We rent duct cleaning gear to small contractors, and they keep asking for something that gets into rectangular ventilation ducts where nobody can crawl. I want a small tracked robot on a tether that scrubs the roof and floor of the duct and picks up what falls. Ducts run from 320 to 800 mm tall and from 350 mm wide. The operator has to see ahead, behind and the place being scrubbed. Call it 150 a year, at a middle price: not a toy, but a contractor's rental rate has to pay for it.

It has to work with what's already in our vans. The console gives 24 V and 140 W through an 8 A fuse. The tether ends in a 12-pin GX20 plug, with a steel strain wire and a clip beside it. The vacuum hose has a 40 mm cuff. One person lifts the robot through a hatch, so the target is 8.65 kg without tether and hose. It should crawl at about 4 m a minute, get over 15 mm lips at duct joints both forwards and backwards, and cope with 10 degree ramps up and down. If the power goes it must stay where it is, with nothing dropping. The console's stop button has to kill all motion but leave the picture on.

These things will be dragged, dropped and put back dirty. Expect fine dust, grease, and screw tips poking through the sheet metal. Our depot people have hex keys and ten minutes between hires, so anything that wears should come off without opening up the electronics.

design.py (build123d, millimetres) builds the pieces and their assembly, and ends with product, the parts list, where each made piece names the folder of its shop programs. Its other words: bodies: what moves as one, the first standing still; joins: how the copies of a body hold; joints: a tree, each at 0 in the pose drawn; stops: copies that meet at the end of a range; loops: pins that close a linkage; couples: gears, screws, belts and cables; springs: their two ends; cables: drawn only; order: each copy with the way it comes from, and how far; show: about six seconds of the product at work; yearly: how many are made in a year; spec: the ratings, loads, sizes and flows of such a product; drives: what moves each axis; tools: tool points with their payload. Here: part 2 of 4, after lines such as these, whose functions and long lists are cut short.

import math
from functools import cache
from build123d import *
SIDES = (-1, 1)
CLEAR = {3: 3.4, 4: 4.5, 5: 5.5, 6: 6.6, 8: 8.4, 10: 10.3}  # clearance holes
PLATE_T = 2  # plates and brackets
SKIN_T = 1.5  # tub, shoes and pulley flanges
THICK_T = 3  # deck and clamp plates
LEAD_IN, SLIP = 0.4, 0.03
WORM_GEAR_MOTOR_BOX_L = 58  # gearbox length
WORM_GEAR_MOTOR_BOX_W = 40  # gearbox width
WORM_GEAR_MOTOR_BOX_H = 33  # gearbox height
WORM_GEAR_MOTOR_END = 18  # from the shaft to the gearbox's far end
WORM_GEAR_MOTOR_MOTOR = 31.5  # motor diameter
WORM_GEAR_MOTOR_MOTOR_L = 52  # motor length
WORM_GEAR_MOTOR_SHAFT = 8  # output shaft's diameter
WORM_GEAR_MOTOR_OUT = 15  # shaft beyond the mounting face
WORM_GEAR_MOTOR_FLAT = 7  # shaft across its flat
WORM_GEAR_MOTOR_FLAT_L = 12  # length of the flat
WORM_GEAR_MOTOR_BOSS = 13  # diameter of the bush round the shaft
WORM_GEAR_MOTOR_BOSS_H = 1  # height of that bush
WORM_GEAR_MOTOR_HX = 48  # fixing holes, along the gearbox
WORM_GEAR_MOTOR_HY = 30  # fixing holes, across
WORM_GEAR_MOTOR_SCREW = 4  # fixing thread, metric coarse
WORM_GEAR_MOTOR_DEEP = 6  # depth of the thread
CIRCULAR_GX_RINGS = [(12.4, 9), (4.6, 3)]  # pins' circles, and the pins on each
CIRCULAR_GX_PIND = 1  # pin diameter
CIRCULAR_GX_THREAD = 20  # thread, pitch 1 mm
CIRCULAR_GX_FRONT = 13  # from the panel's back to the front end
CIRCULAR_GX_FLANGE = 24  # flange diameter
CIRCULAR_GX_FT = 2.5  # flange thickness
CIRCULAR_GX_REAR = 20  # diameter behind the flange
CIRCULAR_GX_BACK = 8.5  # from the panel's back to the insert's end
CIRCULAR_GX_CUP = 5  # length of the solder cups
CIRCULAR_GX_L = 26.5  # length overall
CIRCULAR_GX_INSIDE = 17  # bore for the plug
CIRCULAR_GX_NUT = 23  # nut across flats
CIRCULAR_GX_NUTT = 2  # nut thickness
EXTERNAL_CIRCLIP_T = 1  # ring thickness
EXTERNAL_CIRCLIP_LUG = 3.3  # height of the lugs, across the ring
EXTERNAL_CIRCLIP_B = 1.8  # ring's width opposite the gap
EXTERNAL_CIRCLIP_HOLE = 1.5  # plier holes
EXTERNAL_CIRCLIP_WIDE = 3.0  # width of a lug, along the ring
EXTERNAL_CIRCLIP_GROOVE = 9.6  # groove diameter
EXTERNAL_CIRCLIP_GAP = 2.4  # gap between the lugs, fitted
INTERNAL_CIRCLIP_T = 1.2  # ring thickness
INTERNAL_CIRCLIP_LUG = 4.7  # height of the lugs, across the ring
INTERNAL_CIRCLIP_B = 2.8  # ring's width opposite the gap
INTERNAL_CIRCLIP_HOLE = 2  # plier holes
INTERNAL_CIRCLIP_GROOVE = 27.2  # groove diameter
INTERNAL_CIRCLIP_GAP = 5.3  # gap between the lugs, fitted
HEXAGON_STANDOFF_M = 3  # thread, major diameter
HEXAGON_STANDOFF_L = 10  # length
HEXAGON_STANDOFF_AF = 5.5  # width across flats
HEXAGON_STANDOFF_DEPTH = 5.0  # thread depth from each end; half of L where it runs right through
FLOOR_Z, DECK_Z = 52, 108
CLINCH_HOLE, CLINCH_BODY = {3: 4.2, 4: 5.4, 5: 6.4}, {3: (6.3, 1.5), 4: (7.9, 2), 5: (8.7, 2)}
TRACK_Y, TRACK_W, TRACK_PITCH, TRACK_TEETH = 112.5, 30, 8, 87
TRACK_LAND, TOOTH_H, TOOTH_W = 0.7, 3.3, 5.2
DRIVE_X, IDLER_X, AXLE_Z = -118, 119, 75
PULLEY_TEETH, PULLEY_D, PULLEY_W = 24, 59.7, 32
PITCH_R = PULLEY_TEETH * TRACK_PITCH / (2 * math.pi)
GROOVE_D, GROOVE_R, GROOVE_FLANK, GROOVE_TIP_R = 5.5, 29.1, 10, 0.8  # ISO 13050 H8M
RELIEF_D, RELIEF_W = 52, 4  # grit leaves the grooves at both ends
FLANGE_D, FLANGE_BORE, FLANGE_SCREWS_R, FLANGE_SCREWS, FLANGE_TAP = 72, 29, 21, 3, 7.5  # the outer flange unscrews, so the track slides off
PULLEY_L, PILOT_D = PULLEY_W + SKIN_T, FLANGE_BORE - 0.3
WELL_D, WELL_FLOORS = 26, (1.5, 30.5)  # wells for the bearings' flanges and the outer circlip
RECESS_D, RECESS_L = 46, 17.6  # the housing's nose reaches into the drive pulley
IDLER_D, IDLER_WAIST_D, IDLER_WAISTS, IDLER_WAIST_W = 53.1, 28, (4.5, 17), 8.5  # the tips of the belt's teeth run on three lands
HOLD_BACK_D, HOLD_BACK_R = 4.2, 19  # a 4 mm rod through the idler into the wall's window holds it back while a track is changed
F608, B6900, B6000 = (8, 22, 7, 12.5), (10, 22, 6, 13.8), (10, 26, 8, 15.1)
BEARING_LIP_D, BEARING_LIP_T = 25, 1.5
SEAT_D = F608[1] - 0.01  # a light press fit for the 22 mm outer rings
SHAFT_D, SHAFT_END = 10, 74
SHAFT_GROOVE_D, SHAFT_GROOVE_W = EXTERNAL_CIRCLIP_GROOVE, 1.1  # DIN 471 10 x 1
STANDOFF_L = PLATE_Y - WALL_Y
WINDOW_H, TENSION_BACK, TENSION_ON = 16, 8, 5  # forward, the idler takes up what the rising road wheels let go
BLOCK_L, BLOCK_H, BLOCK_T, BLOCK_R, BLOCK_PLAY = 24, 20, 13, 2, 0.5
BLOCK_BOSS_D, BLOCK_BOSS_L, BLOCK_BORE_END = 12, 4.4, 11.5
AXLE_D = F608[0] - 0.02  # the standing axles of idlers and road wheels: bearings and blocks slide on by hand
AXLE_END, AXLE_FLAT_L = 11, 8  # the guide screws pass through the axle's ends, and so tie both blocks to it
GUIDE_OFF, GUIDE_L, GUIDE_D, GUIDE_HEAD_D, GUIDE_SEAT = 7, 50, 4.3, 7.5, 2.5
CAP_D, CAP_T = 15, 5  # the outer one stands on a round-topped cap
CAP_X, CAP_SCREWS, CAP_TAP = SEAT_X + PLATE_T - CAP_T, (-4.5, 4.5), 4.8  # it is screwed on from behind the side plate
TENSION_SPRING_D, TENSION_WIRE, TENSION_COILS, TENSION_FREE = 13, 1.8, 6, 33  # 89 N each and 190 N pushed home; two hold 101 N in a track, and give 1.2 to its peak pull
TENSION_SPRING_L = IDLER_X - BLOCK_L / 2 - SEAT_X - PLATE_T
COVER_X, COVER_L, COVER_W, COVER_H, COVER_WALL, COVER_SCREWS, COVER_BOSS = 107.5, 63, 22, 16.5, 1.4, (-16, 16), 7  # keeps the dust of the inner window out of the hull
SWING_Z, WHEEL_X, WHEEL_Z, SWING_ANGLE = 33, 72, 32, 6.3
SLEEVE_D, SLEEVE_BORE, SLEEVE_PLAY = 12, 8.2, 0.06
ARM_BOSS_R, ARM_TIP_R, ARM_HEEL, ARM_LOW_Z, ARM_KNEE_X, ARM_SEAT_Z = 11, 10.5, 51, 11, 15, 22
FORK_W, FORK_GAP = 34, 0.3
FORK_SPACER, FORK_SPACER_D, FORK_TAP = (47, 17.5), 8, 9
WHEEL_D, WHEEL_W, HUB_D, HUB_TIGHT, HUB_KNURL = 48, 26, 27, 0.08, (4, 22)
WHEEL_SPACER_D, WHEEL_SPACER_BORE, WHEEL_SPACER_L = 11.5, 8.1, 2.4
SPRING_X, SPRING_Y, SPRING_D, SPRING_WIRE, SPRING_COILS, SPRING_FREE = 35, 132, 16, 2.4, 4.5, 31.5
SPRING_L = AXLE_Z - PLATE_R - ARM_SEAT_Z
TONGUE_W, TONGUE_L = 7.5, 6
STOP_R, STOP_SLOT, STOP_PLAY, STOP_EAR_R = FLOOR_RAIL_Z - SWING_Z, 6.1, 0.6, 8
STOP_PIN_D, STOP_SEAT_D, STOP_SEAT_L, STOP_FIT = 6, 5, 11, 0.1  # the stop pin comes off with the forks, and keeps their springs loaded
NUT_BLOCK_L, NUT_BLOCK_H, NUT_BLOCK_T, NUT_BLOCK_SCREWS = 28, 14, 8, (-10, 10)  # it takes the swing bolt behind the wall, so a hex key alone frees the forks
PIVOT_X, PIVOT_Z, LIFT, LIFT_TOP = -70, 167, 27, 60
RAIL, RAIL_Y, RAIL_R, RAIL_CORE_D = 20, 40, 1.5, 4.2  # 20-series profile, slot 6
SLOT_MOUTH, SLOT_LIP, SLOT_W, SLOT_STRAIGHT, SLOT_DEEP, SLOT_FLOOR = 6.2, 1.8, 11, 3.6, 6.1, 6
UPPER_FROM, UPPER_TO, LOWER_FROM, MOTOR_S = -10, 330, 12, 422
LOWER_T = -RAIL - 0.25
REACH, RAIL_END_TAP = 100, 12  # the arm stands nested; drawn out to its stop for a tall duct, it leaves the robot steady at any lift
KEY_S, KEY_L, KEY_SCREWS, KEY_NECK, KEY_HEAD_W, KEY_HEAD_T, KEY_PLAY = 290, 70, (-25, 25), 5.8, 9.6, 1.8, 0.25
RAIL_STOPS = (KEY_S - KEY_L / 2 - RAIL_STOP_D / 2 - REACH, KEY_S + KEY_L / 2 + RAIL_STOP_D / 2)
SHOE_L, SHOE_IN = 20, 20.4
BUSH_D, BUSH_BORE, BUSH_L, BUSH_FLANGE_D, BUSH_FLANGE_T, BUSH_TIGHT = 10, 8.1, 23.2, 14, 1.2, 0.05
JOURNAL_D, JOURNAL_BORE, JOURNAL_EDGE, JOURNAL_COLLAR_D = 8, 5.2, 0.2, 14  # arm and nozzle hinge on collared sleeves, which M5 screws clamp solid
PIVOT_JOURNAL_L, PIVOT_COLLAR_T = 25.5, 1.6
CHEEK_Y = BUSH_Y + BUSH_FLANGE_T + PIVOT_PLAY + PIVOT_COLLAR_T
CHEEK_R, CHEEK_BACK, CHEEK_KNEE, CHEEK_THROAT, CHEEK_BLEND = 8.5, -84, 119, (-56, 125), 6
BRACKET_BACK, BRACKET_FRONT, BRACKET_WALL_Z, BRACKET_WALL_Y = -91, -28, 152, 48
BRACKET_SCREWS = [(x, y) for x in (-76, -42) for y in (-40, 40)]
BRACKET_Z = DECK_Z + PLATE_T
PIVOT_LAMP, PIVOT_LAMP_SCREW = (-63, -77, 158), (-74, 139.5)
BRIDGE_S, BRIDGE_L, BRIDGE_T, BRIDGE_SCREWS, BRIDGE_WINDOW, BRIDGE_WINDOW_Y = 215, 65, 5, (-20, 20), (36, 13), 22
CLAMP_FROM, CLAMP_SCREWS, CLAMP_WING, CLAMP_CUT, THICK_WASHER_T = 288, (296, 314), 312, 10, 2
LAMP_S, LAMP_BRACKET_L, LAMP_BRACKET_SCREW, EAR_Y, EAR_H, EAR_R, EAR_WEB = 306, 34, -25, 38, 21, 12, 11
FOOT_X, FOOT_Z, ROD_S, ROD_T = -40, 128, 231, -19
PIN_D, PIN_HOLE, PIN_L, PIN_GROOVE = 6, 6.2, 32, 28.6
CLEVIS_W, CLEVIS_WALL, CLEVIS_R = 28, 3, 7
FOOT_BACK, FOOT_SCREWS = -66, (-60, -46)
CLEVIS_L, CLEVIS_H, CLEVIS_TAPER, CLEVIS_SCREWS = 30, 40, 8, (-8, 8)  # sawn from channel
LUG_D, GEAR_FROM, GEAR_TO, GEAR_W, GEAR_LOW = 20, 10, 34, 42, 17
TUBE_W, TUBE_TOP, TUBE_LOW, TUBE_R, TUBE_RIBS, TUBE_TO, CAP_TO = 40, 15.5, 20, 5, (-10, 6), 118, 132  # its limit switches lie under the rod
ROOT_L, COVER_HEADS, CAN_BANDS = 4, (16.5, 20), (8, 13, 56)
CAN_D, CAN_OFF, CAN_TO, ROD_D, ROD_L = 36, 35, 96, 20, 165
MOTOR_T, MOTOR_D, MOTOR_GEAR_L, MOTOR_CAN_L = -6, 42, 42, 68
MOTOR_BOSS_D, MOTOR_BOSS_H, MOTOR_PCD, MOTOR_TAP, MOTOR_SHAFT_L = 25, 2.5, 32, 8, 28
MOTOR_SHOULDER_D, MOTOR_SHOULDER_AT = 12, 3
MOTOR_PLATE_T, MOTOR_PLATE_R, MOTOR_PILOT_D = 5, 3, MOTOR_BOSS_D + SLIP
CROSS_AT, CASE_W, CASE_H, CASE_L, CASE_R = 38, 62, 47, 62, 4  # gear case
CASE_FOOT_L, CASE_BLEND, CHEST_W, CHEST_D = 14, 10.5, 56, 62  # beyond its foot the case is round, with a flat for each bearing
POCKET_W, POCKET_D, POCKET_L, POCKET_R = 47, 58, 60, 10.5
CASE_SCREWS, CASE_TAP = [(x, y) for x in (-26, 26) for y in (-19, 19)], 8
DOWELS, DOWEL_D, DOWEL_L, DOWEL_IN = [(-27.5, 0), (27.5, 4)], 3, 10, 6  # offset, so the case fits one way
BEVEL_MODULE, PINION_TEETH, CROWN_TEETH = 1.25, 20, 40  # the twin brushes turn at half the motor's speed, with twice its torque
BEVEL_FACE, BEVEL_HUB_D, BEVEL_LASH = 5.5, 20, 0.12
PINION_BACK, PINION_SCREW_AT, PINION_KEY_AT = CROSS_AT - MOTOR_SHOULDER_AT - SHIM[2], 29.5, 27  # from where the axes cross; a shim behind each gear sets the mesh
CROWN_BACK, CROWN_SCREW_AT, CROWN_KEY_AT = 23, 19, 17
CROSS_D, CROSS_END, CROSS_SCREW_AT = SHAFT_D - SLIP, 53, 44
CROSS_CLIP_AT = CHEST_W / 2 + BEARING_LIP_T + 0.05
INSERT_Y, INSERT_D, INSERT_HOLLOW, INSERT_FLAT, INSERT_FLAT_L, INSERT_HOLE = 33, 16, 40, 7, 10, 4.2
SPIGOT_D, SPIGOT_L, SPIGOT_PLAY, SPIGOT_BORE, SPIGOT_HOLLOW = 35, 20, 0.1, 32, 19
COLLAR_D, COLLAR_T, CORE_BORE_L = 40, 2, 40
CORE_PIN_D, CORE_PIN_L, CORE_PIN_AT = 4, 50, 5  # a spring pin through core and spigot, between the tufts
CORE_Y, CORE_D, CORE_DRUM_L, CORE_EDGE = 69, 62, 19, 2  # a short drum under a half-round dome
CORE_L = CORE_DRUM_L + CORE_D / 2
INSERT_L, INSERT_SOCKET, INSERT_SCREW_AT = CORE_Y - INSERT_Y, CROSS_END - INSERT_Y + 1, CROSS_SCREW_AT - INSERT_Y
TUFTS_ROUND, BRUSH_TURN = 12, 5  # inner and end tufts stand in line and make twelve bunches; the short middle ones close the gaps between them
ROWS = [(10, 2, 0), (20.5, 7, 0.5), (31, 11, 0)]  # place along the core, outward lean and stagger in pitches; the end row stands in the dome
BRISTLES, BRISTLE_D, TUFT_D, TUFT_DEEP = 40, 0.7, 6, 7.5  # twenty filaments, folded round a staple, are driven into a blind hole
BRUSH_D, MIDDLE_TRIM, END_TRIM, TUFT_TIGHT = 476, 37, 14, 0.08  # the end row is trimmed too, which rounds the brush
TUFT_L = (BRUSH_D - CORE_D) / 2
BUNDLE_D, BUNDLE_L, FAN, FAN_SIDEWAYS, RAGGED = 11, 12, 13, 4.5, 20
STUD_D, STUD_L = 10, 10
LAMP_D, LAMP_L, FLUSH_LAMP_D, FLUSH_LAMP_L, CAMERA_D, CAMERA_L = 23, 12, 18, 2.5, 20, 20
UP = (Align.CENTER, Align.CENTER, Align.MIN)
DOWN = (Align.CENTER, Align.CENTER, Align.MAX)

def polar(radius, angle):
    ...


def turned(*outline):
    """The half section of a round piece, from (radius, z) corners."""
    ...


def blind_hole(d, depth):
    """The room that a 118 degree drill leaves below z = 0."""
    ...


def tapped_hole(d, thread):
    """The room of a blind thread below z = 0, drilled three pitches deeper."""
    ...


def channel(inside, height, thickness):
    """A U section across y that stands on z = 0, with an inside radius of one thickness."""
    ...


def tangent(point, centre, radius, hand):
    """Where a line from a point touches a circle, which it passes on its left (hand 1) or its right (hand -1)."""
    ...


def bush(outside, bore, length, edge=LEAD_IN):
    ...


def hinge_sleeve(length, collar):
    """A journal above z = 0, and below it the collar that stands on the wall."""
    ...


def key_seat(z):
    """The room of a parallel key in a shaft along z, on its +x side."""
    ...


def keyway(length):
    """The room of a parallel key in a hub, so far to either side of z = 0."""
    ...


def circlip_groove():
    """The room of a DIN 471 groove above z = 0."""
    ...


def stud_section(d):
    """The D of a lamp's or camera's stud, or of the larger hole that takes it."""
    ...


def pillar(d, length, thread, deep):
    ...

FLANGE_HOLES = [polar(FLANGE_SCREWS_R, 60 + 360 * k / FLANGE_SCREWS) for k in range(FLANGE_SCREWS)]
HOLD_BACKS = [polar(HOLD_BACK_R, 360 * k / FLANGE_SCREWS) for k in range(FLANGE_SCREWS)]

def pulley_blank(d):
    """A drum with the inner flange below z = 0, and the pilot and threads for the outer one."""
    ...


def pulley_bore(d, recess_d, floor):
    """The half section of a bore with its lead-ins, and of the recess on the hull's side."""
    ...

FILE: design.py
def pulley_teeth():
    root, flank = Vector(polar(GROOVE_D / 2, 90 + GROOVE_FLANK)), Vector(polar(GROOVE_D, GROOVE_FLANK))
    half = [(point.X, point.Y) for point in (root + flank, root)]
    with BuildSketch() as teeth:
        Circle(PULLEY_D / 2)
        with PolarLocations(GROOVE_R, PULLEY_TEETH):
            Polygon(*half, *[(x, -y) for x, y in half[::-1]], align=None, mode=Mode.SUBTRACT)
            Circle(GROOVE_D / 2, mode=Mode.SUBTRACT)
        fillet(teeth.vertices().filter_by(lambda v: math.hypot(v.X, v.Y) > PULLEY_D / 2 - 0.01), GROOVE_TIP_R)
    return teeth.sketch


def make_drive_pulley():
    with BuildPart() as pulley:
        add(pulley_blank(RELIEF_D))
        with BuildSketch(Plane.XY.offset(RELIEF_W)):
            add(pulley_teeth())
            Circle(RELIEF_D / 2, mode=Mode.SUBTRACT)
        extrude(amount=PULLEY_W - 2 * RELIEF_W)
        revolve(pulley_bore(SHAFT_D, RECESS_D, RECESS_L), Axis.Z, mode=Mode.SUBTRACT)
        add(keyway(PULLEY_L), mode=Mode.SUBTRACT)
    return pulley.part


def make_idler_pulley():
    with BuildPart() as pulley:
        add(pulley_blank(IDLER_D))
        with BuildSketch(*[Plane.XY.offset(z) for z in IDLER_WAISTS]):
            Circle(FLANGE_D / 2)
            Circle(IDLER_WAIST_D / 2, mode=Mode.SUBTRACT)
        extrude(amount=IDLER_WAIST_W, mode=Mode.SUBTRACT)
        revolve(pulley_bore(SEAT_D, WELL_D, WELL_FLOORS[0]), Axis.Z, mode=Mode.SUBTRACT)
        with Locations(HOLD_BACKS):
            Hole(HOLD_BACK_D / 2)
    return pulley.part


def make_pulley_flange():
    with BuildPart() as flange:
        with BuildSketch():
            Circle(FLANGE_D / 2)
            for spots, d in (([(0, 0)], FLANGE_BORE), (FLANGE_HOLES, CLEAR[3]), (HOLD_BACKS, CLEAR[4])):
                with Locations(spots):
                    Circle(d / 2, mode=Mode.SUBTRACT)
        extrude(amount=SKIN_T)
    return flange.part


@cache
def track_runs():
    """The pitch line, clockwise from the top of the drive pulley: (length, start or centre, radius or 0, angle of the outward normal)."""
    wheel_r = WHEEL_D / 2 + TRACK_LAND + TOOTH_H
    wheels = [(DRIVE_X, AXLE_Z, PITCH_R), (IDLER_X, AXLE_Z, PITCH_R), (WHEEL_X, WHEEL_Z, wheel_r), (-WHEEL_X, WHEEL_Z, wheel_r)]
    pairs = list(zip(wheels, wheels[1:] + wheels[:1]))
    normals = [math.atan2(b[1] - a[1], b[0] - a[0]) + math.acos((a[2] - b[2]) / math.dist(a[:2], b[:2])) for a, b in pairs]
    runs = []
    for (a, b), normal, following in zip(pairs, normals, normals[1:] + normals[:1]):
        runs.append((math.sqrt(math.dist(a[:2], b[:2]) ** 2 - (a[2] - b[2]) ** 2), (a[0] + a[2] * math.cos(normal), a[1] + a[2] * math.sin(normal)), 0, normal))
        runs.append((b[2] * ((normal - following) % math.tau), b[:2], b[2], normal))
    return runs


def track_point(along, out):
    runs = track_runs()
    loop = sum(run[0] for run in runs)
    along = (along * loop / (TRACK_TEETH * TRACK_PITCH)) % loop
    for length, (x, z), radius, normal in runs:
        if along <= length + 1e-9:
            if radius:
                return x + (radius + out) * math.cos(normal - along / radius), z + (radius + out) * math.sin(normal - along / radius)
            return x + along * math.sin(normal) + out * math.cos(normal), z - along * math.cos(normal) + out * math.sin(normal)
        along -= length


def track_ribs(way):
    """The ribbed outside (way 1) or inside (way -1) of the belt."""
    edges = []
    for k in range(TRACK_TEETH):
        start, end, following = (track_point(k * TRACK_PITCH + u, way * TRACK_LAND) for u in (-TOOTH_W / 2, TOOTH_W / 2, TRACK_PITCH - TOOTH_W / 2))
        edges += [Edge.make_three_point_arc(start, track_point(k * TRACK_PITCH, way * (TRACK_LAND + TOOTH_H)), end), Edge.make_line(end, following)]
    return Wire(edges)


def make_track():
    with BuildPart() as track:
        with BuildSketch():
            add(Face(track_ribs(1), [track_ribs(-1)]))
        extrude(amount=TRACK_W / 2, both=True)
    return track.part


# Tensioner

BLOCK_FOOT = -PLATE_T - BLOCK_BOSS_L
AXLE_HALF = STANDOFF_L / 2 + PLATE_T + AXLE_END
AXLE_HOLES = [side * (AXLE_HALF - AXLE_END + GUIDE_OFF) for side in SIDES]


def make_tension_block():
    with BuildPart() as block:
        with BuildSketch():
            RectangleRounded(BLOCK_L, BLOCK_H, BLOCK_R)
        extrude(amount=BLOCK_T)
        chamfer(block.faces().sort_by(Axis.Z)[-1].edges(), 1)
        with BuildSketch():
            RectangleRounded(BLOCK_L, WINDOW_H - BLOCK_PLAY, BLOCK_R)
        extrude(amount=-PLATE_T)
        Cylinder(BLOCK_BOSS_D / 2, -BLOCK_FOOT, align=DOWN)
        with Locations((0, 0, BLOCK_FOOT)):
            Cylinder(F608[0] / 2, BLOCK_BORE_END - BLOCK_FOOT, align=UP, mode=Mode.SUBTRACT)
        with Locations(Location((0, 0, GUIDE_OFF), (0, 90, 0))):
            Hole(GUIDE_D / 2)
            Cylinder(GUIDE_HEAD_D / 2, BLOCK_L, align=UP, mode=Mode.SUBTRACT)
    return block.part


def make_idler_axle():
    with BuildPart() as axle:
        Cylinder(AXLE_D / 2, 2 * AXLE_HALF)
        chamfer(axle.edges().filter_by(GeomType.CIRCLE), LEAD_IN)
        with Locations([Location((GUIDE_SEAT, 0, z), (0, 90, 0)) for z in AXLE_HOLES]):
            Box(AXLE_FLAT_L, F608[0], F608[0], align=UP, mode=Mode.SUBTRACT)  # flats for the guide screws' heads
            Hole(GUIDE_D / 2)
    return axle.part


def spring_seat_blank():
    """With z along the spring; its straight edge stands on the side plate."""
    with BuildPart() as blank:
        with BuildSketch():
            with Locations((-GUIDE_OFF, 0)):
                Circle(CAP_D / 2)
            Rectangle(GUIDE_OFF, CAP_D, align=(Align.MAX, Align.CENTER))
            Rectangle(CAP_D, CAP_D, align=(Align.MIN, Align.CENTER), mode=Mode.SUBTRACT)
        extrude(amount=CAP_T)
    return blank.part


def make_spring_seat():
    with BuildPart() as seat:
        add(spring_seat_blank())
        with Locations((-GUIDE_OFF, 0)):
            Hole(2)  # M4 for the guide screw
        with Locations([Location((0, y, CAP_T / 2), (0, 90, 0)) for y in CAP_SCREWS]):
            add(tapped_hole(3, CAP_TAP), mode=Mode.SUBTRACT)
    return seat.part


def make_tensioner_cover():
    with BuildPart() as cover:
        with BuildSketch():
            RectangleRounded(COVER_L + 2 * COVER_WALL, COVER_W + 2 * COVER_WALL, 1 + COVER_WALL)
            SlotCenterToCenter(COVER_SCREWS[1] - COVER_SCREWS[0], COVER_BOSS, rotation=90)
            with Locations([(0, z) for z in COVER_SCREWS]):
                Circle(CLEAR[3] / 2, mode=Mode.SUBTRACT)
        extrude(amount=COVER_H)
        with BuildSketch():
            RectangleRounded(COVER_L, COVER_W, 1)
        extrude(amount=COVER_H - COVER_WALL, mode=Mode.SUBTRACT)
    return cover.part


def coil(outside, wire, length):
    with BuildPart() as spring:
        Cylinder(outside / 2, length, align=UP)
        Hole(outside / 2 - wire)
    return spring.part


def make_tension_spring():
    return coil(TENSION_SPRING_D, TENSION_WIRE, TENSION_SPRING_L)


# Suspension

def swing_arm_outline():
    pivot, tip = (0, SWING_Z), (WHEEL_X, WHEEL_Z)
    knee, heel = (ARM_KNEE_X, ARM_LOW_Z), (ARM_HEEL, ARM_LOW_Z)
    seat_in, seat_out = (SPRING_X - SPRING_D / 2 - 2, ARM_SEAT_Z), (SPRING_X + SPRING_D / 2 + 2, ARM_SEAT_Z)
    with BuildSketch() as outline:
        Polygon(pivot, tangent(knee, pivot, ARM_BOSS_R, -1), knee, heel, tangent(heel, tip, ARM_TIP_R, 1), tip, tangent(seat_out, tip, ARM_TIP_R, -1),
                seat_out, seat_in, tangent(seat_in, pivot, ARM_BOSS_R, 1), align=None)
        fillet(outline.vertices().filter_by(lambda v: (round(v.X, 3), round(v.Y, 3)) in (knee, heel, seat_in, seat_out)), 4)
        with Locations(pivot):
            Circle(ARM_BOSS_R)
        with Locations(tip):
            Circle(ARM_TIP_R)
    return outline.sketch


SWING_ARM_HOLES = [((0, SWING_Z), SLEEVE_D), ((WHEEL_X, WHEEL_Z), 5.2), (FORK_SPACER, CLEAR[4])]


def make_outer_swing_arm():
    with BuildPart() as arm:
        with BuildSketch():
            add(swing_arm_outline())
            with Locations((SPRING_X, ARM_SEAT_Z)):
                RectangleRounded(TONGUE_W, 2 * TONGUE_L, 1.5)
            for spot, d in SWING_ARM_HOLES:
                with Locations(spot):
                    Circle(d / 2, mode=Mode.SUBTRACT)
        extrude(amount=PLATE_T / 2, both=True)
    return arm.part


def make_inner_swing_arm():
    with BuildPart() as arm:
        with BuildSketch():
            add(swing_arm_outline())
            with Locations(Location((0, SWING_Z), 90 - SWING_ANGLE / 2)):  # the ear whose slot ends the travel both ways
                with Locations((STOP_R / 2, 0)):
                    SlotCenterToCenter(STOP_R, 2 * STOP_EAR_R)
                with Locations((STOP_R * math.cos(math.radians(SWING_ANGLE / 2)), 0)):
                    SlotCenterToCenter(2 * STOP_R * math.sin(math.radians(SWING_ANGLE / 2)) - STOP_PLAY, STOP_SLOT + STOP_PLAY, rotation=90, mode=Mode.SUBTRACT)
            for spot, d in SWING_ARM_HOLES:
                with Locations(spot):
                    Circle(d / 2, mode=Mode.SUBTRACT)
        extrude(amount=PLATE_T / 2, both=True)
    return arm.part


def make_pivot_sleeve():
    return bush(SLEEVE_D - SLEEVE_PLAY, SLEEVE_BORE, STANDOFF_L, 0.3)


def make_swing_nut_block():
    with BuildPart() as block:
        Box(NUT_BLOCK_L, NUT_BLOCK_H, NUT_BLOCK_T, align=UP)
        Hole(4)  # M8 for the swing bolt
        with Locations([(x, 0) for x in NUT_BLOCK_SCREWS]):
            Hole(1.5)
    return block.part


STOP_PIN_L = STANDOFF_L - FORK_GAP


def make_swing_stop_pin():
    """It passes the ears' slots; its spigot sits in the floor rail, and the side plate keeps it from backing out."""
    r, body = (STOP_SEAT_D - STOP_FIT) / 2, STOP_PIN_D / 2
    with BuildPart() as pin:
        revolve(turned((0, -STOP_SEAT_L), (r - 1, -STOP_SEAT_L), (r, 2 - STOP_SEAT_L), (r, 0), (body, 0), (body, STOP_PIN_L - LEAD_IN), (body - LEAD_IN, STOP_PIN_L),
                       (0, STOP_PIN_L)), Axis.Z)
    return pin.part


def make_wheel_axle():
    """Its shoulder keeps the bearings' inner rings apart."""
    shoulder = WHEEL_W + 2 * (BEARING_LIP_T - F608[2])
    with BuildPart() as axle:
        add(pillar(AXLE_D, FORK_W, 5, FORK_TAP))
        with Locations((0, 0, (FORK_W - shoulder) / 2)):
            add(bush(WHEEL_SPACER_D, AXLE_D - 1, shoulder))
    return axle.part


def make_fork_spacer():
    return pillar(FORK_SPACER_D, FORK_W, 4, FORK_TAP + 1)


def make_wheel_spacer():
    with BuildPart() as spacer:
        Cylinder(WHEEL_SPACER_D / 2, WHEEL_SPACER_L, align=UP)
        Hole(WHEEL_SPACER_BORE / 2)
    return spacer.part


def make_wheel_hub():
    with BuildPart() as hub:
        Cylinder((HUB_D + HUB_TIGHT) / 2, WHEEL_W, align=UP)  # knurled for the tyre
        Hole(SEAT_D / 2)
        chamfer(hub.edges().filter_by(GeomType.CIRCLE), LEAD_IN)
    return hub.part


def make_wheel_tyre():
    return bush(WHEEL_D, HUB_D, WHEEL_W, 1)


def make_suspension_spring():
    return coil(SPRING_D, SPRING_WIRE, SPRING_L)


# Arm

def make_pivot_bracket():
    height, pivot = PIVOT_Z + CHEEK_R - DECK_Z, (PIVOT_X, PIVOT_Z - DECK_Z)
    knees, throat = [(x, CHEEK_KNEE - DECK_Z) for x in (BRACKET_FRONT, CHEEK_BACK)], (CHEEK_THROAT[0], CHEEK_THROAT[1] - DECK_Z)
    with BuildPart() as bracket:
        extrude(channel(2 * CHEEK_Y, height + 1, PLATE_T), amount=BRACKET_BACK)
        with BuildSketch(Plane.XZ) as cheek:  # a slim post on a low foot, which leaves the rails' ends open
            Polygon((CHEEK_BACK, 0), (BRACKET_FRONT, 0), knees[0], throat, tangent(throat, pivot, CHEEK_R, 1), pivot, tangent(knees[1], pivot, CHEEK_R, -1), knees[1], align=None)
            fillet(cheek.vertices().filter_by(lambda v: (round(v.X, 3), round(v.Y, 3)) in (knees[0], throat)), CHEEK_BLEND)
            with Locations(pivot):
                Circle(CHEEK_R)
                Circle(JOURNAL_BORE / 2, mode=Mode.SUBTRACT)
        extrude(amount=2 * CHEEK_Y, both=True, mode=Mode.INTERSECT)
        with BuildSketch(Plane.XZ):  # back wall
            with Locations((BRACKET_BACK, 0)):
                RectangleRounded(height, height, 2 * PLATE_T, align=Align.MIN)
            with Locations((BRACKET_BACK + PLATE_T, PLATE_T)):
                RectangleRounded(height, height, PLATE_T, align=Align.MIN, mode=Mode.SUBTRACT)
            with Locations((BRACKET_BACK, 0)):
                Rectangle(CHEEK_BACK - BRACKET_BACK, BRACKET_WALL_Z - DECK_Z, align=Align.MIN, mode=Mode.INTERSECT)
        extrude(amount=BRACKET_WALL_Y, both=True)
        fillet(bracket.edges().filter_by(Axis.X).filter_by_position(Axis.Z, BRACKET_WALL_Z - DECK_Z, BRACKET_WALL_Z - DECK_Z), 3)
        with Locations(BRACKET_SCREWS):
            Cylinder(CLEAR[5] / 2, PLATE_T, align=UP, mode=Mode.SUBTRACT)
        with Locations([(x, 0) for x in FOOT_SCREWS]):
            Hole(CLEAR[4] / 2)
        with Locations(Location((PIVOT_LAMP_SCREW[0], 0, PIVOT_LAMP_SCREW[1] - DECK_Z), (90, 0, 0))):
            Cylinder(CLINCH_HOLE[4] / 2, 2 * CHEEK_Y, align=UP, mode=Mode.SUBTRACT)  # for the lamp's clinch nut
    return bracket.part


def make_actuator_foot():
    back, knee, pin = FOOT_BACK - FOOT_X, 4 * PLATE_T, (0, FOOT_Z - BRACKET_Z)
    with BuildPart() as foot:
        extrude(channel(CLEVIS_W - 2 * PLATE_T, pin[1] + 2 * CLEVIS_R, PLATE_T), amount=-2 * back, both=True)
        with BuildSketch(Plane.XZ):
            Polygon((back, 0), (CLEVIS_R, 0), (CLEVIS_R, knee), tangent((CLEVIS_R, knee), pin, CLEVIS_R, 1), pin, tangent((back, knee), pin, CLEVIS_R, -1), (back, knee), align=None)
            with Locations(pin):
                Circle(CLEVIS_R)
                Circle(PIN_HOLE / 2, mode=Mode.SUBTRACT)
        extrude(amount=CLEVIS_W, both=True, mode=Mode.INTERSECT)
        with Locations([(x - FOOT_X, 0) for x in FOOT_SCREWS]):
            Hole(CLEAR[4] / 2)
    return foot.part

def make_rod_clevis():
    with BuildPart() as clevis:
        with BuildSketch(Plane.XZ):
            Trapezoid(CLEVIS_L, CLEVIS_H, 90 - CLEVIS_TAPER, align=(Align.CENTER, Align.MIN))
            with Locations((0, RAIL / 2 - ROD_T)):
                Circle(PIN_HOLE / 2, mode=Mode.SUBTRACT)
        extrude(amount=CLEVIS_W / 2, both=True)
        with Locations((0, 0, CLEVIS_WALL)):
            Box(CLEVIS_L, CLEVIS_W - 2 * CLEVIS_WALL, CLEVIS_H, align=UP, mode=Mode.SUBTRACT)
        with Locations([(x, 0) for x in CLEVIS_SCREWS]):
            Hole(CLEAR[4] / 2)
    return clevis.part


def rail_section():
    face = RAIL / 2
    half = [(face, SLOT_MOUTH / 2), (face - SLOT_LIP, SLOT_MOUTH / 2), (face - SLOT_LIP, SLOT_W / 2), (face - SLOT_STRAIGHT, SLOT_W / 2), (face - SLOT_DEEP, SLOT_FLOOR / 2)]
    with BuildSketch() as section:
        RectangleRounded(RAIL, RAIL, RAIL_R)
        with PolarLocations(0, 4):
            Polygon(*half, *[(x, -y) for x, y in half[::-1]], align=None, mode=Mode.SUBTRACT)
        Circle(RAIL_CORE_D / 2, mode=Mode.SUBTRACT)
    return section.sketch


def make_upper_rail():
    with BuildPart() as rail:
        extrude(Plane.XY.offset(UPPER_FROM) * rail_section(), amount=UPPER_TO - UPPER_FROM)
        with Locations(Plane.YZ):
            Hole(BUSH_D / 2)
        with Locations([Location((0, 0, KEY_S + s), (90, 0, 0)) for s in KEY_SCREWS]):
            Hole(CLEAR[3] / 2)
    return rail.part


def make_lower_rail():
    with BuildPart() as rail:
        extrude(Plane.XY.offset(LOWER_FROM) * rail_section(), amount=MOTOR_S - LOWER_FROM)
        with Locations((0, 0, MOTOR_S)):
            Hole(2.5, RAIL_END_TAP)
        with Locations([Location((0, 0, s), (90, 0, 0)) for s in RAIL_STOPS]):
            Hole(1.5)
    return rail.part


KEY_TOP = SLOT_DEEP - RAIL / 2
KEY_HEAD = LOWER_T + RAIL / 2 - SLOT_LIP - KEY_PLAY
KEY_KEEL = LOWER_T + RAIL / 2 - SLOT_DEEP + 0.5


def make_rail_key():
    with BuildPart() as key:
        with Locations((0, 0, KEY_TOP)):
            Box(KEY_L, KEY_NECK, KEY_TOP - KEY_KEEL, align=DOWN)
        with Locations((0, 0, KEY_HEAD)):
            Box(KEY_L, KEY_HEAD_W, KEY_HEAD_T, align=DOWN)
        with Locations([(s, 0) for s in KEY_SCREWS]):
            Hole(1.5)
    return key.part


def make_rail_shoe():
    with BuildPart() as shoe:
        extrude(channel(SHOE_IN, RAIL + SKIN_T, SKIN_T), amount=SHOE_L / 2, both=True)
        with Locations(Location((0, 0, RAIL / 2 + SKIN_T), (90, 0, 0))):
            Hole(BUSH_D / 2)
    return shoe.part


def make_pivot_bush():
    r, bore = (BUSH_D + BUSH_TIGHT) / 2, BUSH_BORE / 2
    with BuildPart() as sleeve:
        revolve(turned((bore, BUSH_FLANGE_T), (bore, -BUSH_L), (r - 0.3, -BUSH_L), (r, 0.8 - BUSH_L), (r, 0), (BUSH_FLANGE_D / 2, 0), (BUSH_FLANGE_D / 2, BUSH_FLANGE_T)), Axis.Z)
    return sleeve.part


def make_arm_hinge_sleeve():
    return hinge_sleeve(PIVOT_JOURNAL_L, PIVOT_COLLAR_T)


def make_bridge():
    with BuildPart() as bridge:
        with BuildSketch():
            RectangleRounded(BRIDGE_L, 2 * RAIL_Y + RAIL, 4)
            with Locations([(0, side * BRIDGE_WINDOW_Y) for side in SIDES]):
                RectangleRounded(*BRIDGE_WINDOW, 1.5, mode=Mode.SUBTRACT)
            with Locations([(s, side * RAIL_Y) for s in BRIDGE_SCREWS for side in SIDES]):
                Circle(CLEAR[5] / 2, mode=Mode.SUBTRACT)
            with Locations([(ROD_S - BRIDGE_S + s, 0) for s in CLEVIS_SCREWS]):
                Circle(CLEAR[4] / 2, mode=Mode.SUBTRACT)
        extrude(amount=BRIDGE_T)
    return bridge.part


def make_clamp_plate():
    low, top = LOWER_T - RAIL / 2, RAIL / 2
    with BuildPart() as plate:
        with BuildSketch() as outline:
            Polygon((CLAMP_FROM, low), (UPPER_TO, low), (UPPER_TO, top - CLAMP_CUT), (UPPER_TO - CLAMP_CUT, top), (CLAMP_FROM, top), align=None)
            fillet(outline.vertices(), 2)
            with Locations([(s, 0) for s in CLAMP_SCREWS]):
                Circle(CLEAR[5] / 2, mode=Mode.SUBTRACT)
            with Locations((CLAMP_WING, LOWER_T)):  # the wing screw draws the lower rail against the plate
                Circle(CLEAR[4] / 2, mode=Mode.SUBTRACT)
        extrude(amount=THICK_T)
    return plate.part


def make_lamp_bracket():
    wide = 2 * (EAR_Y + EAR_R)
    with BuildPart() as bracket:
        with Locations(Location((-LAMP_BRACKET_L, 0, 0), (0, 0, 90))):
            add(extrude(channel(2 * (LAMP_BRACKET_L - PLATE_T), EAR_WEB, PLATE_T), amount=wide / 2, both=True, mode=Mode.PRIVATE))
        split(bisect_by=Plane.YZ.offset(-LAMP_BRACKET_L), keep=Keep.TOP)
        fillet(bracket.faces().sort_by(Axis.X)[0].edges().filter_by(Axis.Z), 3)
        with BuildSketch(Plane.YZ):
            with Locations([(side * EAR_Y, EAR_H) for side in SIDES]):
                Circle(EAR_R)
                Rectangle(2 * EAR_R, EAR_H - 2 * PLATE_T, align=(Align.CENTER, Align.MAX))
                add(stud_section(CLEAR[10]), mode=Mode.SUBTRACT)
        extrude(amount=-PLATE_T)
        with Locations([(LAMP_BRACKET_SCREW, side * RAIL_Y) for side in SIDES]):
            Hole(CLEAR[5] / 2)
    return bracket.part


# Brush head

MOTOR_HOLES = [polar(MOTOR_PCD / 2, 45 + 90 * k) for k in range(4)]
RAIL_ENDS = [(side * RAIL_Y, LOWER_T - MOTOR_T) for side in SIDES]


def flatted_circle(d, across):
    with BuildSketch() as section:
        Circle(d / 2)
        Rectangle(across, 2 * d, mode=Mode.INTERSECT)
    return section.sketch


def case_foot_outline():
    with BuildSketch() as outline:
        RectangleRounded(CASE_W, CASE_H, CASE_R)
        add(flatted_circle(CHEST_D, CHEST_W))
        fillet(outline.vertices().filter_by(lambda v: abs(v.X) < POCKET_W / 2), CASE_BLEND)
    return outline.sketch


def case_pocket_outline():
    with BuildSketch() as outline:
        add(flatted_circle(POCKET_D, POCKET_W))
        fillet(outline.vertices(), POCKET_R)
    return outline.sketch


def motor_plate_outline():
    with BuildSketch() as outline:
        with Locations((0, LOWER_T - MOTOR_T)):
            Rectangle(2 * RAIL_Y + RAIL, RAIL)
        Rectangle(CASE_W, CASE_H)  # its shoulders are squared to carry the gear case
        add(flatted_circle(CHEST_D, CHEST_W))  # its round shuts the case
        fillet(outline.vertices().filter_by(lambda v: abs(v.X) > RAIL_Y), RAIL_R)
        fillet(outline.vertices().filter_by(lambda v: abs(v.X) < RAIL_Y), MOTOR_PLATE_R)
    return outline.sketch


def make_motor_plate():
    with BuildPart() as plate:
        extrude(motor_plate_outline(), amount=MOTOR_PLATE_T)
        for spots, d in (([(0, 0)], MOTOR_PILOT_D), (MOTOR_HOLES + CASE_SCREWS, CLEAR[4]), (RAIL_ENDS, CLEAR[5]), (DOWELS, DOWEL_D + SLIP)):
            with Locations(spots):
                Hole(d / 2)
    return plate.part


def make_gear_case():
    with BuildPart() as case:
        extrude(case_foot_outline(), amount=CASE_FOOT_L)
        extrude(flatted_circle(CHEST_D, CHEST_W), amount=CASE_L)
        extrude(case_pocket_outline(), amount=POCKET_L, mode=Mode.SUBTRACT)
        with Locations(Location((0, 0, CROSS_AT - MOTOR_PLATE_T), (0, 90, 0))):
            Hole(SEAT_D / 2)
        with Locations([Location((x, y, 0), (180, 0, 0)) for x, y in CASE_SCREWS]):
            add(tapped_hole(4, CASE_TAP), mode=Mode.SUBTRACT)
        with Locations([Location((x, y, 0), (180, 0, 0)) for x, y in DOWELS]):
            add(blind_hole(DOWEL_D, DOWEL_IN + 1), mode=Mode.SUBTRACT)
    return case.part


CROSS_GROOVES = (CROSS_CLIP_AT, -CROSS_CLIP_AT - SHAFT_GROOVE_W)
CORE_PIN = Rot(0, 0, BRUSH_TURN + 180 / TUFTS_ROUND) * Location((0, 0, CORE_PIN_AT), (0, 90, 0))


def make_cross_shaft():
    with BuildPart() as shaft:
        Cylinder(CROSS_D / 2, 2 * CROSS_END)
        chamfer(shaft.edges().filter_by(GeomType.CIRCLE), 0.5)
        with Locations([(0, 0, z) for z in CROSS_GROOVES]):
            add(circlip_groove(), mode=Mode.SUBTRACT)
        add(key_seat(-CROWN_KEY_AT), mode=Mode.SUBTRACT)
        with Locations([Location((0, 0, side * CROSS_SCREW_AT), (0, 90, 0)) for side in SIDES]):
            Hole(2)  # M4 for the brushes' cross screws
    return shaft.part


def make_brush_insert():
    r, spigot, end = INSERT_D / 2, (SPIGOT_D - SPIGOT_PLAY) / 2, INSERT_L + SPIGOT_L
    with BuildPart() as insert:
        revolve(turned((0, 0), (r - LEAD_IN, 0), (r, LEAD_IN), (r, INSERT_L - COLLAR_T), (COLLAR_D / 2, INSERT_L - COLLAR_T), (COLLAR_D / 2, INSERT_L), (spigot, INSERT_L),
                       (spigot, end - 2), (spigot - 0.7, end), (0, end)), Axis.Z)
        with Locations((0, 0, end)):
            Hole(SPIGOT_BORE / 2, SPIGOT_HOLLOW)
        with Locations(Rot(180, 0, 0)):
            add(blind_hole(SHAFT_D - 0.15, INSERT_HOLLOW), mode=Mode.SUBTRACT)
            CounterSinkHole(SHAFT_D / 2, SHAFT_D / 2 + LEAD_IN, INSERT_SOCKET, 90)
        with Locations(Location((INSERT_FLAT, 0, INSERT_SCREW_AT), (0, 90, 0))):
            Box(INSERT_FLAT_L, INSERT_D, INSERT_D, align=UP, mode=Mode.SUBTRACT)
            Hole(INSERT_HOLE / 2)
        with Locations(Pos(0, 0, INSERT_L) * CORE_PIN):
            Hole(CORE_PIN_D / 2)
    return insert.part


def tuft_seats(rows):
    """The mouths of the tuft holes, z outward."""
    radius = lambda z: math.sqrt((CORE_D / 2) ** 2 - max(z - CORE_DRUM_L, 0) ** 2)
    return [Rot(0, 0, BRUSH_TURN + 360 * (k + stagger) / TUFTS_ROUND) * Pos(radius(z), 0, z) * Rot(0, 90 - lean, 0) for z, lean, stagger in rows for k in range(TUFTS_ROUND)]


def make_brush_core():
    r = CORE_D / 2
    with BuildPart() as core:
        with BuildSketch(Plane.XZ):
            with BuildLine():
                Polyline((0, CORE_L), (0, CORE_BORE_L), (SPIGOT_D / 2, CORE_BORE_L), (SPIGOT_D / 2, 0), (r - CORE_EDGE, 0), (r, CORE_EDGE), (r, CORE_DRUM_L))
                CenterArc((0, CORE_DRUM_L), r, 0, 90)
            make_face()
        revolve(axis=Axis.Z)
        with Locations([seat * Pos(0, 0, 1) for seat in tuft_seats(ROWS)]):
            add(blind_hole(TUFT_D, TUFT_DEEP + 1), mode=Mode.SUBTRACT)
        with Locations(CORE_PIN):
            Hole(CORE_PIN_D / 2)
    return core.part


def tuft(length):
    """Filaments that fan out from their hole to an oval sheaf."""
    root_r, spread = (TUFT_D + TUFT_TIGHT) / 2, BUNDLE_D / 2 - 0.7
    with BuildPart() as sheaf:
        revolve(turned((0, LEAD_IN - TUFT_DEEP), (root_r, LEAD_IN - TUFT_DEEP), (root_r, 1), (BUNDLE_D / 2, BUNDLE_L), (0, BUNDLE_L)), Axis.Z)
        filaments = []
        for k in range(BRISTLES):
            u, v = polar(math.sqrt((k + 0.5) / BRISTLES), 137.5 * k)
            with BuildSketch(Plane.XY.offset(BUNDLE_L).shift_origin((u * spread, v * spread, BUNDLE_L)), mode=Mode.PRIVATE) as strand:
                RegularPolygon(0.78 * BRISTLE_D, 3, rotation=90)
            way = Vector(u * math.tan(math.radians(FAN_SIDEWAYS)), v * math.tan(math.radians(FAN)), 1).normalized()
            filaments.append(Solid.extrude(strand.sketch.face(), way * (length - BUNDLE_L - RAGGED * (k * 0.29 % 1) ** 2)))
        add(filaments)
    return sheaf.part


def make_inner_tuft():
    return tuft(TUFT_L)


def make_middle_tuft():
    return tuft(TUFT_L - MIDDLE_TRIM)


def make_end_tuft():
    return tuft(TUFT_L - END_TRIM)


# Bought units

def make_drive_gearbox():
    mid = WORM_GEAR_MOTOR_END - WORM_GEAR_MOTOR_BOX_L / 2
    with BuildPart() as gearbox:
        with Locations((mid, 0, -WORM_GEAR_MOTOR_BOX_H / 2)):
            Box(WORM_GEAR_MOTOR_BOX_L, WORM_GEAR_MOTOR_BOX_W, WORM_GEAR_MOTOR_BOX_H)
        fillet(gearbox.edges().filter_by(Axis.Z), 3)
        with BuildSketch(Plane.XY.offset(-2)):
            with Locations((mid, 0)):
                RectangleRounded(WORM_GEAR_MOTOR_BOX_L, WORM_GEAR_MOTOR_BOX_W, 3)
                RectangleRounded(WORM_GEAR_MOTOR_BOX_L - 0.8, WORM_GEAR_MOTOR_BOX_W - 0.8, 2.6, mode=Mode.SUBTRACT)
        extrude(amount=-0.4, mode=Mode.SUBTRACT)  # the joint under the cover plate
        with Locations((0, 0, WORM_GEAR_MOTOR_BOSS_H / 2)):
            Cylinder(WORM_GEAR_MOTOR_BOSS / 2, WORM_GEAR_MOTOR_BOSS_H)
        with Locations((0, 0, -WORM_GEAR_MOTOR_BOX_H / 2)):
            Cylinder(WORM_GEAR_MOTOR_SHAFT / 2 + 0.05, 2 * WORM_GEAR_MOTOR_BOX_H, mode=Mode.SUBTRACT)
        with Locations(*[(mid + x * WORM_GEAR_MOTOR_HX / 2, y * WORM_GEAR_MOTOR_HY / 2, -WORM_GEAR_MOTOR_DEEP / 2) for x in (-1, 1) for y in (-1, 1)]):
            Cylinder(WORM_GEAR_MOTOR_SCREW / 2, WORM_GEAR_MOTOR_DEEP, mode=Mode.SUBTRACT)
    return gearbox.part


def make_drive_motor():
    back = WORM_GEAR_MOTOR_END - WORM_GEAR_MOTOR_BOX_L - WORM_GEAR_MOTOR_MOTOR_L
    with BuildPart() as motor:
        with Locations(Location((back + WORM_GEAR_MOTOR_MOTOR_L / 2, 0, -WORM_GEAR_MOTOR_BOX_H / 2), (0, 90, 0))):
            Cylinder(WORM_GEAR_MOTOR_MOTOR / 2, WORM_GEAR_MOTOR_MOTOR_L)
        fillet(motor.faces().sort_by(Axis.X)[0].edges(), 1.5)
        with Locations(Location((back - 1.2, 0, -WORM_GEAR_MOTOR_BOX_H / 2), (0, 90, 0))):
            Cylinder(WORM_GEAR_MOTOR_MOTOR * 0.2, 2.4)  # the rear bearing
    return motor.part


def make_drive_motor_tags():
    back = WORM_GEAR_MOTOR_END - WORM_GEAR_MOTOR_BOX_L - WORM_GEAR_MOTOR_MOTOR_L
    with BuildPart() as tags:
        with Locations((back - 4, WORM_GEAR_MOTOR_MOTOR * 0.33, -WORM_GEAR_MOTOR_BOX_H / 2), (back - 4, -WORM_GEAR_MOTOR_MOTOR * 0.33, -WORM_GEAR_MOTOR_BOX_H / 2)):
            Box(8, 0.5, 2.8)
            Cylinder(0.6, 3, rotation=(90, 0, 0), mode=Mode.SUBTRACT)
    return tags.part


def make_drive_motor_shaft():
    with BuildPart() as shaft:
        with Locations((0, 0, (WORM_GEAR_MOTOR_OUT - WORM_GEAR_MOTOR_BOX_H) / 2)):
            Cylinder(WORM_GEAR_MOTOR_SHAFT / 2, WORM_GEAR_MOTOR_OUT + WORM_GEAR_MOTOR_BOX_H)
        chamfer(shaft.edges().filter_by(GeomType.CIRCLE), 0.4)
        with Locations((WORM_GEAR_MOTOR_FLAT, 0, WORM_GEAR_MOTOR_OUT - WORM_GEAR_MOTOR_FLAT_L / 2)):
            Box(WORM_GEAR_MOTOR_SHAFT, WORM_GEAR_MOTOR_SHAFT, WORM_GEAR_MOTOR_FLAT_L, mode=Mode.SUBTRACT)
    return shaft.part


def make_tether_socket():
    with BuildPart() as shell:
        with BuildSketch(Plane.XY.offset(-CIRCULAR_GX_BACK)):
            Circle(CIRCULAR_GX_REAR / 2)
        extrude(amount=CIRCULAR_GX_BACK)
        with BuildSketch(Plane.XY.offset(-CIRCULAR_GX_FT)):
            Circle(CIRCULAR_GX_FLANGE / 2)
        extrude(amount=CIRCULAR_GX_FT)
        with BuildSketch():
            Circle(CIRCULAR_GX_THREAD / 2)
        extrude(amount=CIRCULAR_GX_FRONT)
        chamfer(shell.faces().sort_by(Axis.Z)[-1].edges(), 0.4)
        Cylinder(CIRCULAR_GX_INSIDE / 2, 3 * CIRCULAR_GX_L, mode=Mode.SUBTRACT)
        with Locations((0, CIRCULAR_GX_INSIDE / 2, 0)):  # the slot for the plug's key
            Box(2.2, 1.2, CIRCULAR_GX_FRONT + 1, align=(Align.CENTER, Align.CENTER, Align.MIN), mode=Mode.SUBTRACT)
    return shell.part


SOCKET_PINS = [polar(circle / 2, 90 + 360 * (k + 0.5) / count) for circle, count in CIRCULAR_GX_RINGS for k in range(count)]


def make_tether_socket_insert():
    with BuildPart() as insert:
        with Locations((0, 0, -CIRCULAR_GX_BACK)):
            Cylinder(CIRCULAR_GX_INSIDE / 2 + 0.02, CIRCULAR_GX_BACK + 1, align=(Align.CENTER, Align.CENTER, Align.MIN))
        with Locations(SOCKET_PINS):
            Hole(CIRCULAR_GX_PIND / 2 + 0.03)
    return insert.part


def make_tether_socket_pins():
    with BuildPart() as pins:
        with BuildSketch(Plane.XY.offset(-CIRCULAR_GX_BACK - CIRCULAR_GX_CUP)):
            with Locations(SOCKET_PINS):
                Circle(CIRCULAR_GX_PIND / 2)
        extrude(amount=CIRCULAR_GX_L - 2)
        chamfer(pins.faces().group_by(Axis.Z)[-1].edges(), 0.2 * CIRCULAR_GX_PIND)
        with BuildSketch(Plane.XY.offset(-CIRCULAR_GX_BACK - CIRCULAR_GX_CUP)):  # hollow ends for the solder
            with Locations(SOCKET_PINS):
                Circle(0.32 * CIRCULAR_GX_PIND)
        extrude(amount=CIRCULAR_GX_CUP - 0.5, mode=Mode.SUBTRACT)
    return pins.part


def make_tether_socket_nut():
    with BuildPart() as nut:
        with BuildSketch(Plane.XY.offset(2)):
            RegularPolygon(CIRCULAR_GX_NUT / 2, 6, major_radius=False)
            Circle(CIRCULAR_GX_THREAD / 2 + 0.04, mode=Mode.SUBTRACT)
        extrude(amount=CIRCULAR_GX_NUTT)
    return nut.part


def make_shaft_circlip():
    inner = EXTERNAL_CIRCLIP_GROOVE / 2  # it sits on the groove's floor
    across = EXTERNAL_CIRCLIP_GAP / 2 + EXTERNAL_CIRCLIP_WIDE / 2  # from the middle to a plier hole
    with BuildPart() as ring:
        with BuildSketch() as flat:
            with Locations((0, 0.2 * EXTERNAL_CIRCLIP_B)):
                Circle(inner + 0.8 * EXTERNAL_CIRCLIP_B)  # off centre: the ring thins towards its lugs
            with Locations((-across, -0.6 * inner), (across, -0.6 * inner)):
                Rectangle(EXTERNAL_CIRCLIP_WIDE, inner + EXTERNAL_CIRCLIP_LUG, align=(Align.CENTER, Align.MAX))
            Circle(inner + EXTERNAL_CIRCLIP_LUG, mode=Mode.INTERSECT)
            Circle(inner, mode=Mode.SUBTRACT)
            Rectangle(EXTERNAL_CIRCLIP_GAP, inner + 2 * EXTERNAL_CIRCLIP_LUG, align=(Align.CENTER, Align.MAX), mode=Mode.SUBTRACT)
            fillet(flat.vertices(), 0.15 * EXTERNAL_CIRCLIP_B)
            down = math.sqrt((inner + EXTERNAL_CIRCLIP_LUG - EXTERNAL_CIRCLIP_HOLE) ** 2 - across**2)
            with Locations((-across, -down), (across, -down)):
                Circle(EXTERNAL_CIRCLIP_HOLE / 2, mode=Mode.SUBTRACT)  # for the pliers
        extrude(amount=EXTERNAL_CIRCLIP_T)
    return ring.part


def make_bore_circlip():
    outer = INTERNAL_CIRCLIP_GROOVE / 2  # it presses on the groove's floor
    reach, across = outer - INTERNAL_CIRCLIP_LUG + INTERNAL_CIRCLIP_HOLE, INTERNAL_CIRCLIP_GAP / 2 + INTERNAL_CIRCLIP_HOLE  # a plier hole from the middle of the ring, and of the gap
    turn = math.asin(across / reach)
    with BuildPart() as ring:
        with BuildSketch() as flat:
            Circle(outer + INTERNAL_CIRCLIP_B)
            with Locations((0, -0.2 * INTERNAL_CIRCLIP_B)):
                Circle(outer - 0.8 * INTERNAL_CIRCLIP_B, mode=Mode.SUBTRACT)  # off centre: the ring thins towards its lugs
            with Locations(Location((0, 0, 0), (0, 0, math.degrees(turn)))):
                with Locations((-INTERNAL_CIRCLIP_GAP / 4, -outer)):
                    Rectangle(2 * INTERNAL_CIRCLIP_HOLE + INTERNAL_CIRCLIP_GAP / 2, 2 * INTERNAL_CIRCLIP_LUG)
            mirror(about=Plane.YZ)
            Circle(outer, mode=Mode.INTERSECT)
            Rectangle(INTERNAL_CIRCLIP_GAP, 2 * outer, align=(Align.CENTER, Align.MAX), mode=Mode.SUBTRACT)
            fillet(flat.vertices(), 0.2 * INTERNAL_CIRCLIP_B)
            with Locations(*[(side * across, -reach * math.cos(turn)) for side in (-1, 1)]):
                Circle(INTERNAL_CIRCLIP_HOLE / 2, mode=Mode.SUBTRACT)  # for the pliers
        extrude(amount=INTERNAL_CIRCLIP_T)
    return ring.part


def make_board_spacer():
    with BuildPart() as standoff:
        Cylinder(0.59 * HEXAGON_STANDOFF_AF, HEXAGON_STANDOFF_L, align=UP)
        chamfer(standoff.edges().filter_by(GeomType.CIRCLE), 0.08 * HEXAGON_STANDOFF_AF)  # turned ends, which cut the hexagon's corners
        with BuildSketch():
            RegularPolygon(HEXAGON_STANDOFF_AF / 2, 6, major_radius=False, rotation=30)
        extrude(amount=HEXAGON_STANDOFF_L, mode=Mode.INTERSECT)
        with Locations((0, 0, 0), (0, 0, HEXAGON_STANDOFF_L - HEXAGON_STANDOFF_DEPTH)):
            Cylinder(HEXAGON_STANDOFF_M / 2, HEXAGON_STANDOFF_DEPTH, align=UP, mode=Mode.SUBTRACT)  # threads, at their major diameter
    return standoff.part


def make_brush_gearbox():
    with BuildPart() as gearbox:
        Cylinder(MOTOR_D / 2, MOTOR_GEAR_L, align=DOWN)
        chamfer(gearbox.edges().filter_by(GeomType.CIRCLE), LEAD_IN)
        with BuildSketch(Plane.XY.offset(-MOTOR_TAP - 2), Plane.XY.offset(6 - MOTOR_GEAR_L)):
            Circle(MOTOR_D / 2)
            Circle(MOTOR_D / 2 - 0.4, mode=Mode.SUBTRACT)
        extrude(amount=0.6, mode=Mode.SUBTRACT)  # joints of front cover, ring gear and motor flange
        Cylinder(MOTOR_BOSS_D / 2, MOTOR_BOSS_H, align=UP)
        with Locations(MOTOR_HOLES):
            Cylinder(2, MOTOR_TAP, align=DOWN, mode=Mode.SUBTRACT)
        Cylinder(MOTOR_SHOULDER_D / 2 + 0.05, 4 * MOTOR_TAP, mode=Mode.SUBTRACT)
    return gearbox.part


def make_brush_motor():
    with BuildPart() as motor:
        with Locations((0, 0, -MOTOR_GEAR_L)):
            Cylinder(MOTOR_D / 2 - 0.1, MOTOR_CAN_L, align=DOWN)
            fillet(motor.faces().sort_by(Axis.Z)[0].edges(), 1.3)
            Cylinder(MOTOR_D / 6, MOTOR_CAN_L + 2, align=DOWN)
    return motor.part


def make_brush_motor_shaft():
    with BuildPart() as shaft:
        Cylinder(SHAFT_D / 2, MOTOR_SHAFT_L, align=UP)
        chamfer(shaft.edges().sort_by(Axis.Z)[-1], LEAD_IN)
        with Locations((0, 0, MOTOR_SHOULDER_AT)):
            Cylinder(MOTOR_SHOULDER_D / 2, MOTOR_SHOULDER_AT + 2 * MOTOR_TAP, align=DOWN)
        add(key_seat(CROSS_AT - PINION_KEY_AT), mode=Mode.SUBTRACT)
    return shaft.part


def bevel_gear(teeth, mating_teeth, back, screw_at):
    """A straight bevel gear of a right-angle pair, below the tip of its pitch cone."""
    m, angle = BEVEL_MODULE, math.atan2(teeth, mating_teeth)
    pitch_r, below = m * teeth / 2, m * mating_teeth / 2
    spur_r = pitch_r / math.cos(angle)  # the radius of the spur gear that the back cone unrolls into
    toe, base = 1 - BEVEL_FACE / math.hypot(pitch_r, below), spur_r * math.cos(math.radians(20))
    involute = lambda r: math.tan(math.acos(min(base / r, 1))) - math.acos(min(base / r, 1))
    back_cone = lambda h: (pitch_r + h * math.cos(angle), -below + h * math.sin(angle))
    flank = [(h, (spur_r + h) * ((math.pi * m / 2 + BEVEL_LASH) / (2 * spur_r) + involute(spur_r + h) - involute(spur_r))) for h in (-1.25 * m, -0.6 * m, 0, 0.6 * m, 1.3 * m)]
    gap = [Vector(back_cone(h)[0], way * w, back_cone(h)[1]) for way in (1, -1) for h, w in flank[::way]]
    tip, heel = back_cone(m), back_cone(-2 * m)
    with BuildPart() as gear:
        revolve(turned((SHAFT_D / 2, -back), (BEVEL_HUB_D / 2, -back), (BEVEL_HUB_D / 2, heel[1]), heel, tip, (tip[0] * toe, tip[1] * toe),
                       (heel[0] * toe, heel[1] * toe), (SHAFT_D / 2, heel[1] * toe)), Axis.Z)
        with PolarLocations(0, teeth, 90 / teeth):
            add(Solid.make_loft([Wire.make_polygon([p * size for p in gap]) for size in (toe - 0.05, 1.03)], ruled=True), mode=Mode.SUBTRACT)
        with Locations(Location((0, 0, -screw_at), (0, 90, 0))):
            Cylinder(2, BEVEL_HUB_D, align=UP, mode=Mode.SUBTRACT)
        add(keyway(back), mode=Mode.SUBTRACT)
    return gear.part


def make_bevel_pinion():
    return bevel_gear(PINION_TEETH, CROWN_TEETH, PINION_BACK, PINION_SCREW_AT)


def make_crown_gear():
    return bevel_gear(CROWN_TEETH, PINION_TEETH, CROWN_BACK, CROWN_SCREW_AT)


def actuator_section(proud=0):
    with BuildSketch() as section:
        with Locations((0, (TUBE_TOP - TUBE_LOW) / 2)):
            RectangleRounded(TUBE_W + 2 * proud, TUBE_TOP + TUBE_LOW + 2 * proud, TUBE_R + proud)
    return section.sketch


def make_actuator_housing():
    top = CAN_OFF + CAN_D / 2 + 1
    with BuildPart() as housing:
        with BuildSketch(Plane.YZ.offset(GEAR_FROM)) as cover:
            with Locations((0, -GEAR_LOW)):
                Rectangle(GEAR_W, top + GEAR_LOW, align=(Align.CENTER, Align.MIN))
            fillet(cover.vertices().group_by(Axis.Y)[-1], GEAR_W / 2 - 1)
            fillet(cover.vertices().group_by(Axis.Y)[0], 9)
        extrude(amount=GEAR_TO - GEAR_FROM)
        with BuildSketch(Plane.YZ.offset(GEAR_FROM + 8), Plane.YZ.offset(GEAR_TO - 5)):
            add(cover.sketch_local)
            add(offset(cover.sketch_local, -0.6, mode=Mode.PRIVATE), mode=Mode.SUBTRACT)
        extrude(amount=0.8, mode=Mode.SUBTRACT)  # joints of the gear cover
        with BuildSketch(Plane.YZ.offset(GEAR_TO)):
            add(actuator_section())
        extrude(amount=TUBE_TO - GEAR_TO)
        with BuildSketch(Plane.YZ.offset(GEAR_TO)):  # ribs along the tube
            with Locations([(side * TUBE_W / 2, z) for side in SIDES for z in TUBE_RIBS]):
                Circle(0.6)
        extrude(amount=TUBE_TO - GEAR_TO)
        with BuildSketch(Plane.YZ.offset(GEAR_TO)):  # the socket that the tube sits in
            add(actuator_section(0.7))
        extrude(amount=ROOT_L)
        for x, turn in ((GEAR_TO, 90), (GEAR_FROM, -90)):
            with Locations([Location((x, side * COVER_HEADS[0], COVER_HEADS[1]), (0, turn, 0)) for side in SIDES]):
                add(make_button_screw(3, 4))  # the gear cover's screws
        with Locations(Location((GEAR_FROM, 0, 0), (0, 90, 0))):
            Cylinder(LUG_D / 2, GEAR_FROM + CLEVIS_R, align=DOWN)
        with Locations(Location((GEAR_TO, 0, 0), (0, 90, 0))):
            Cylinder(ROD_D / 2 + 0.05, TUBE_TO, align=UP, mode=Mode.SUBTRACT)
        with Locations(Plane.XZ):
            Hole(PIN_D / 2 + 0.05)
    return housing.part


def make_actuator_cap():
    with BuildPart() as cap:
        with BuildSketch(Plane.YZ.offset(TUBE_TO)):
            add(actuator_section(0.7))
            Circle(ROD_D / 2 + 0.05, mode=Mode.SUBTRACT)
        extrude(amount=CAP_TO - TUBE_TO)
        chamfer(cap.faces().sort_by(Axis.X)[-1].outer_wire().edges(), 0.8)
    return cap.part


def make_actuator_motor():
    with BuildPart() as motor:
        with Locations(Location((GEAR_TO, 0, CAN_OFF), (0, 90, 0))):
            Cylinder(CAN_D / 2, CAN_TO - GEAR_TO, align=UP)
            fillet(motor.faces().sort_by(Axis.X)[-1].edges(), 2)
            Cylinder(CAN_D / 4, CAN_TO - GEAR_TO + 2, align=UP)
        with BuildSketch(*[Plane.YZ.offset(GEAR_TO + s) for s in CAN_BANDS]):
            with Locations((0, CAN_OFF)):
                Circle(CAN_D / 2)
                Circle(CAN_D / 2 - 0.5, mode=Mode.SUBTRACT)
        extrude(amount=1, mode=Mode.SUBTRACT)  # joints of the end shields
    return motor.part


def make_actuator_rod():
    with BuildPart() as rod:
        with Locations(Location((CLEVIS_R + 2, 0, 0), (0, 90, 0))):
            Cylinder(ROD_D / 2, ROD_L + CLEVIS_R + 2, align=DOWN)
        chamfer(rod.edges().filter_by(GeomType.CIRCLE), 1)
        with Locations(Plane.XZ):
            Hole(PIN_D / 2 + 0.05)
    return rod.part


def stud_housing(d, length, nose, lens_d):
    """A lamp's or camera's housing on its hollow M10 x 1 stud."""
    with BuildPart() as housing:
        Cylinder(d / 2, length, align=UP)
        chamfer(housing.faces().sort_by(Axis.Z)[-1].edges(), nose)
        extrude(stud_section(STUD_D), amount=-STUD_L)
        with Locations((0, 0, length)):
            Cylinder(lens_d / 2, 1.5, align=DOWN, mode=Mode.SUBTRACT)
    return housing.part


def lens(d):
    with BuildPart() as glass:
        Cylinder(d / 2, 1.5, align=DOWN)
    return glass.part


def make_work_lamp():
    return stud_housing(LAMP_D, LAMP_L, 1.5, LAMP_D - 6)


def make_front_lamp():
    return stud_housing(FLUSH_LAMP_D, FLUSH_LAMP_L, 0.6, FLUSH_LAMP_D - 4)


def make_camera():
    return stud_housing(CAMERA_D, CAMERA_L, 4, CAMERA_D - 12)
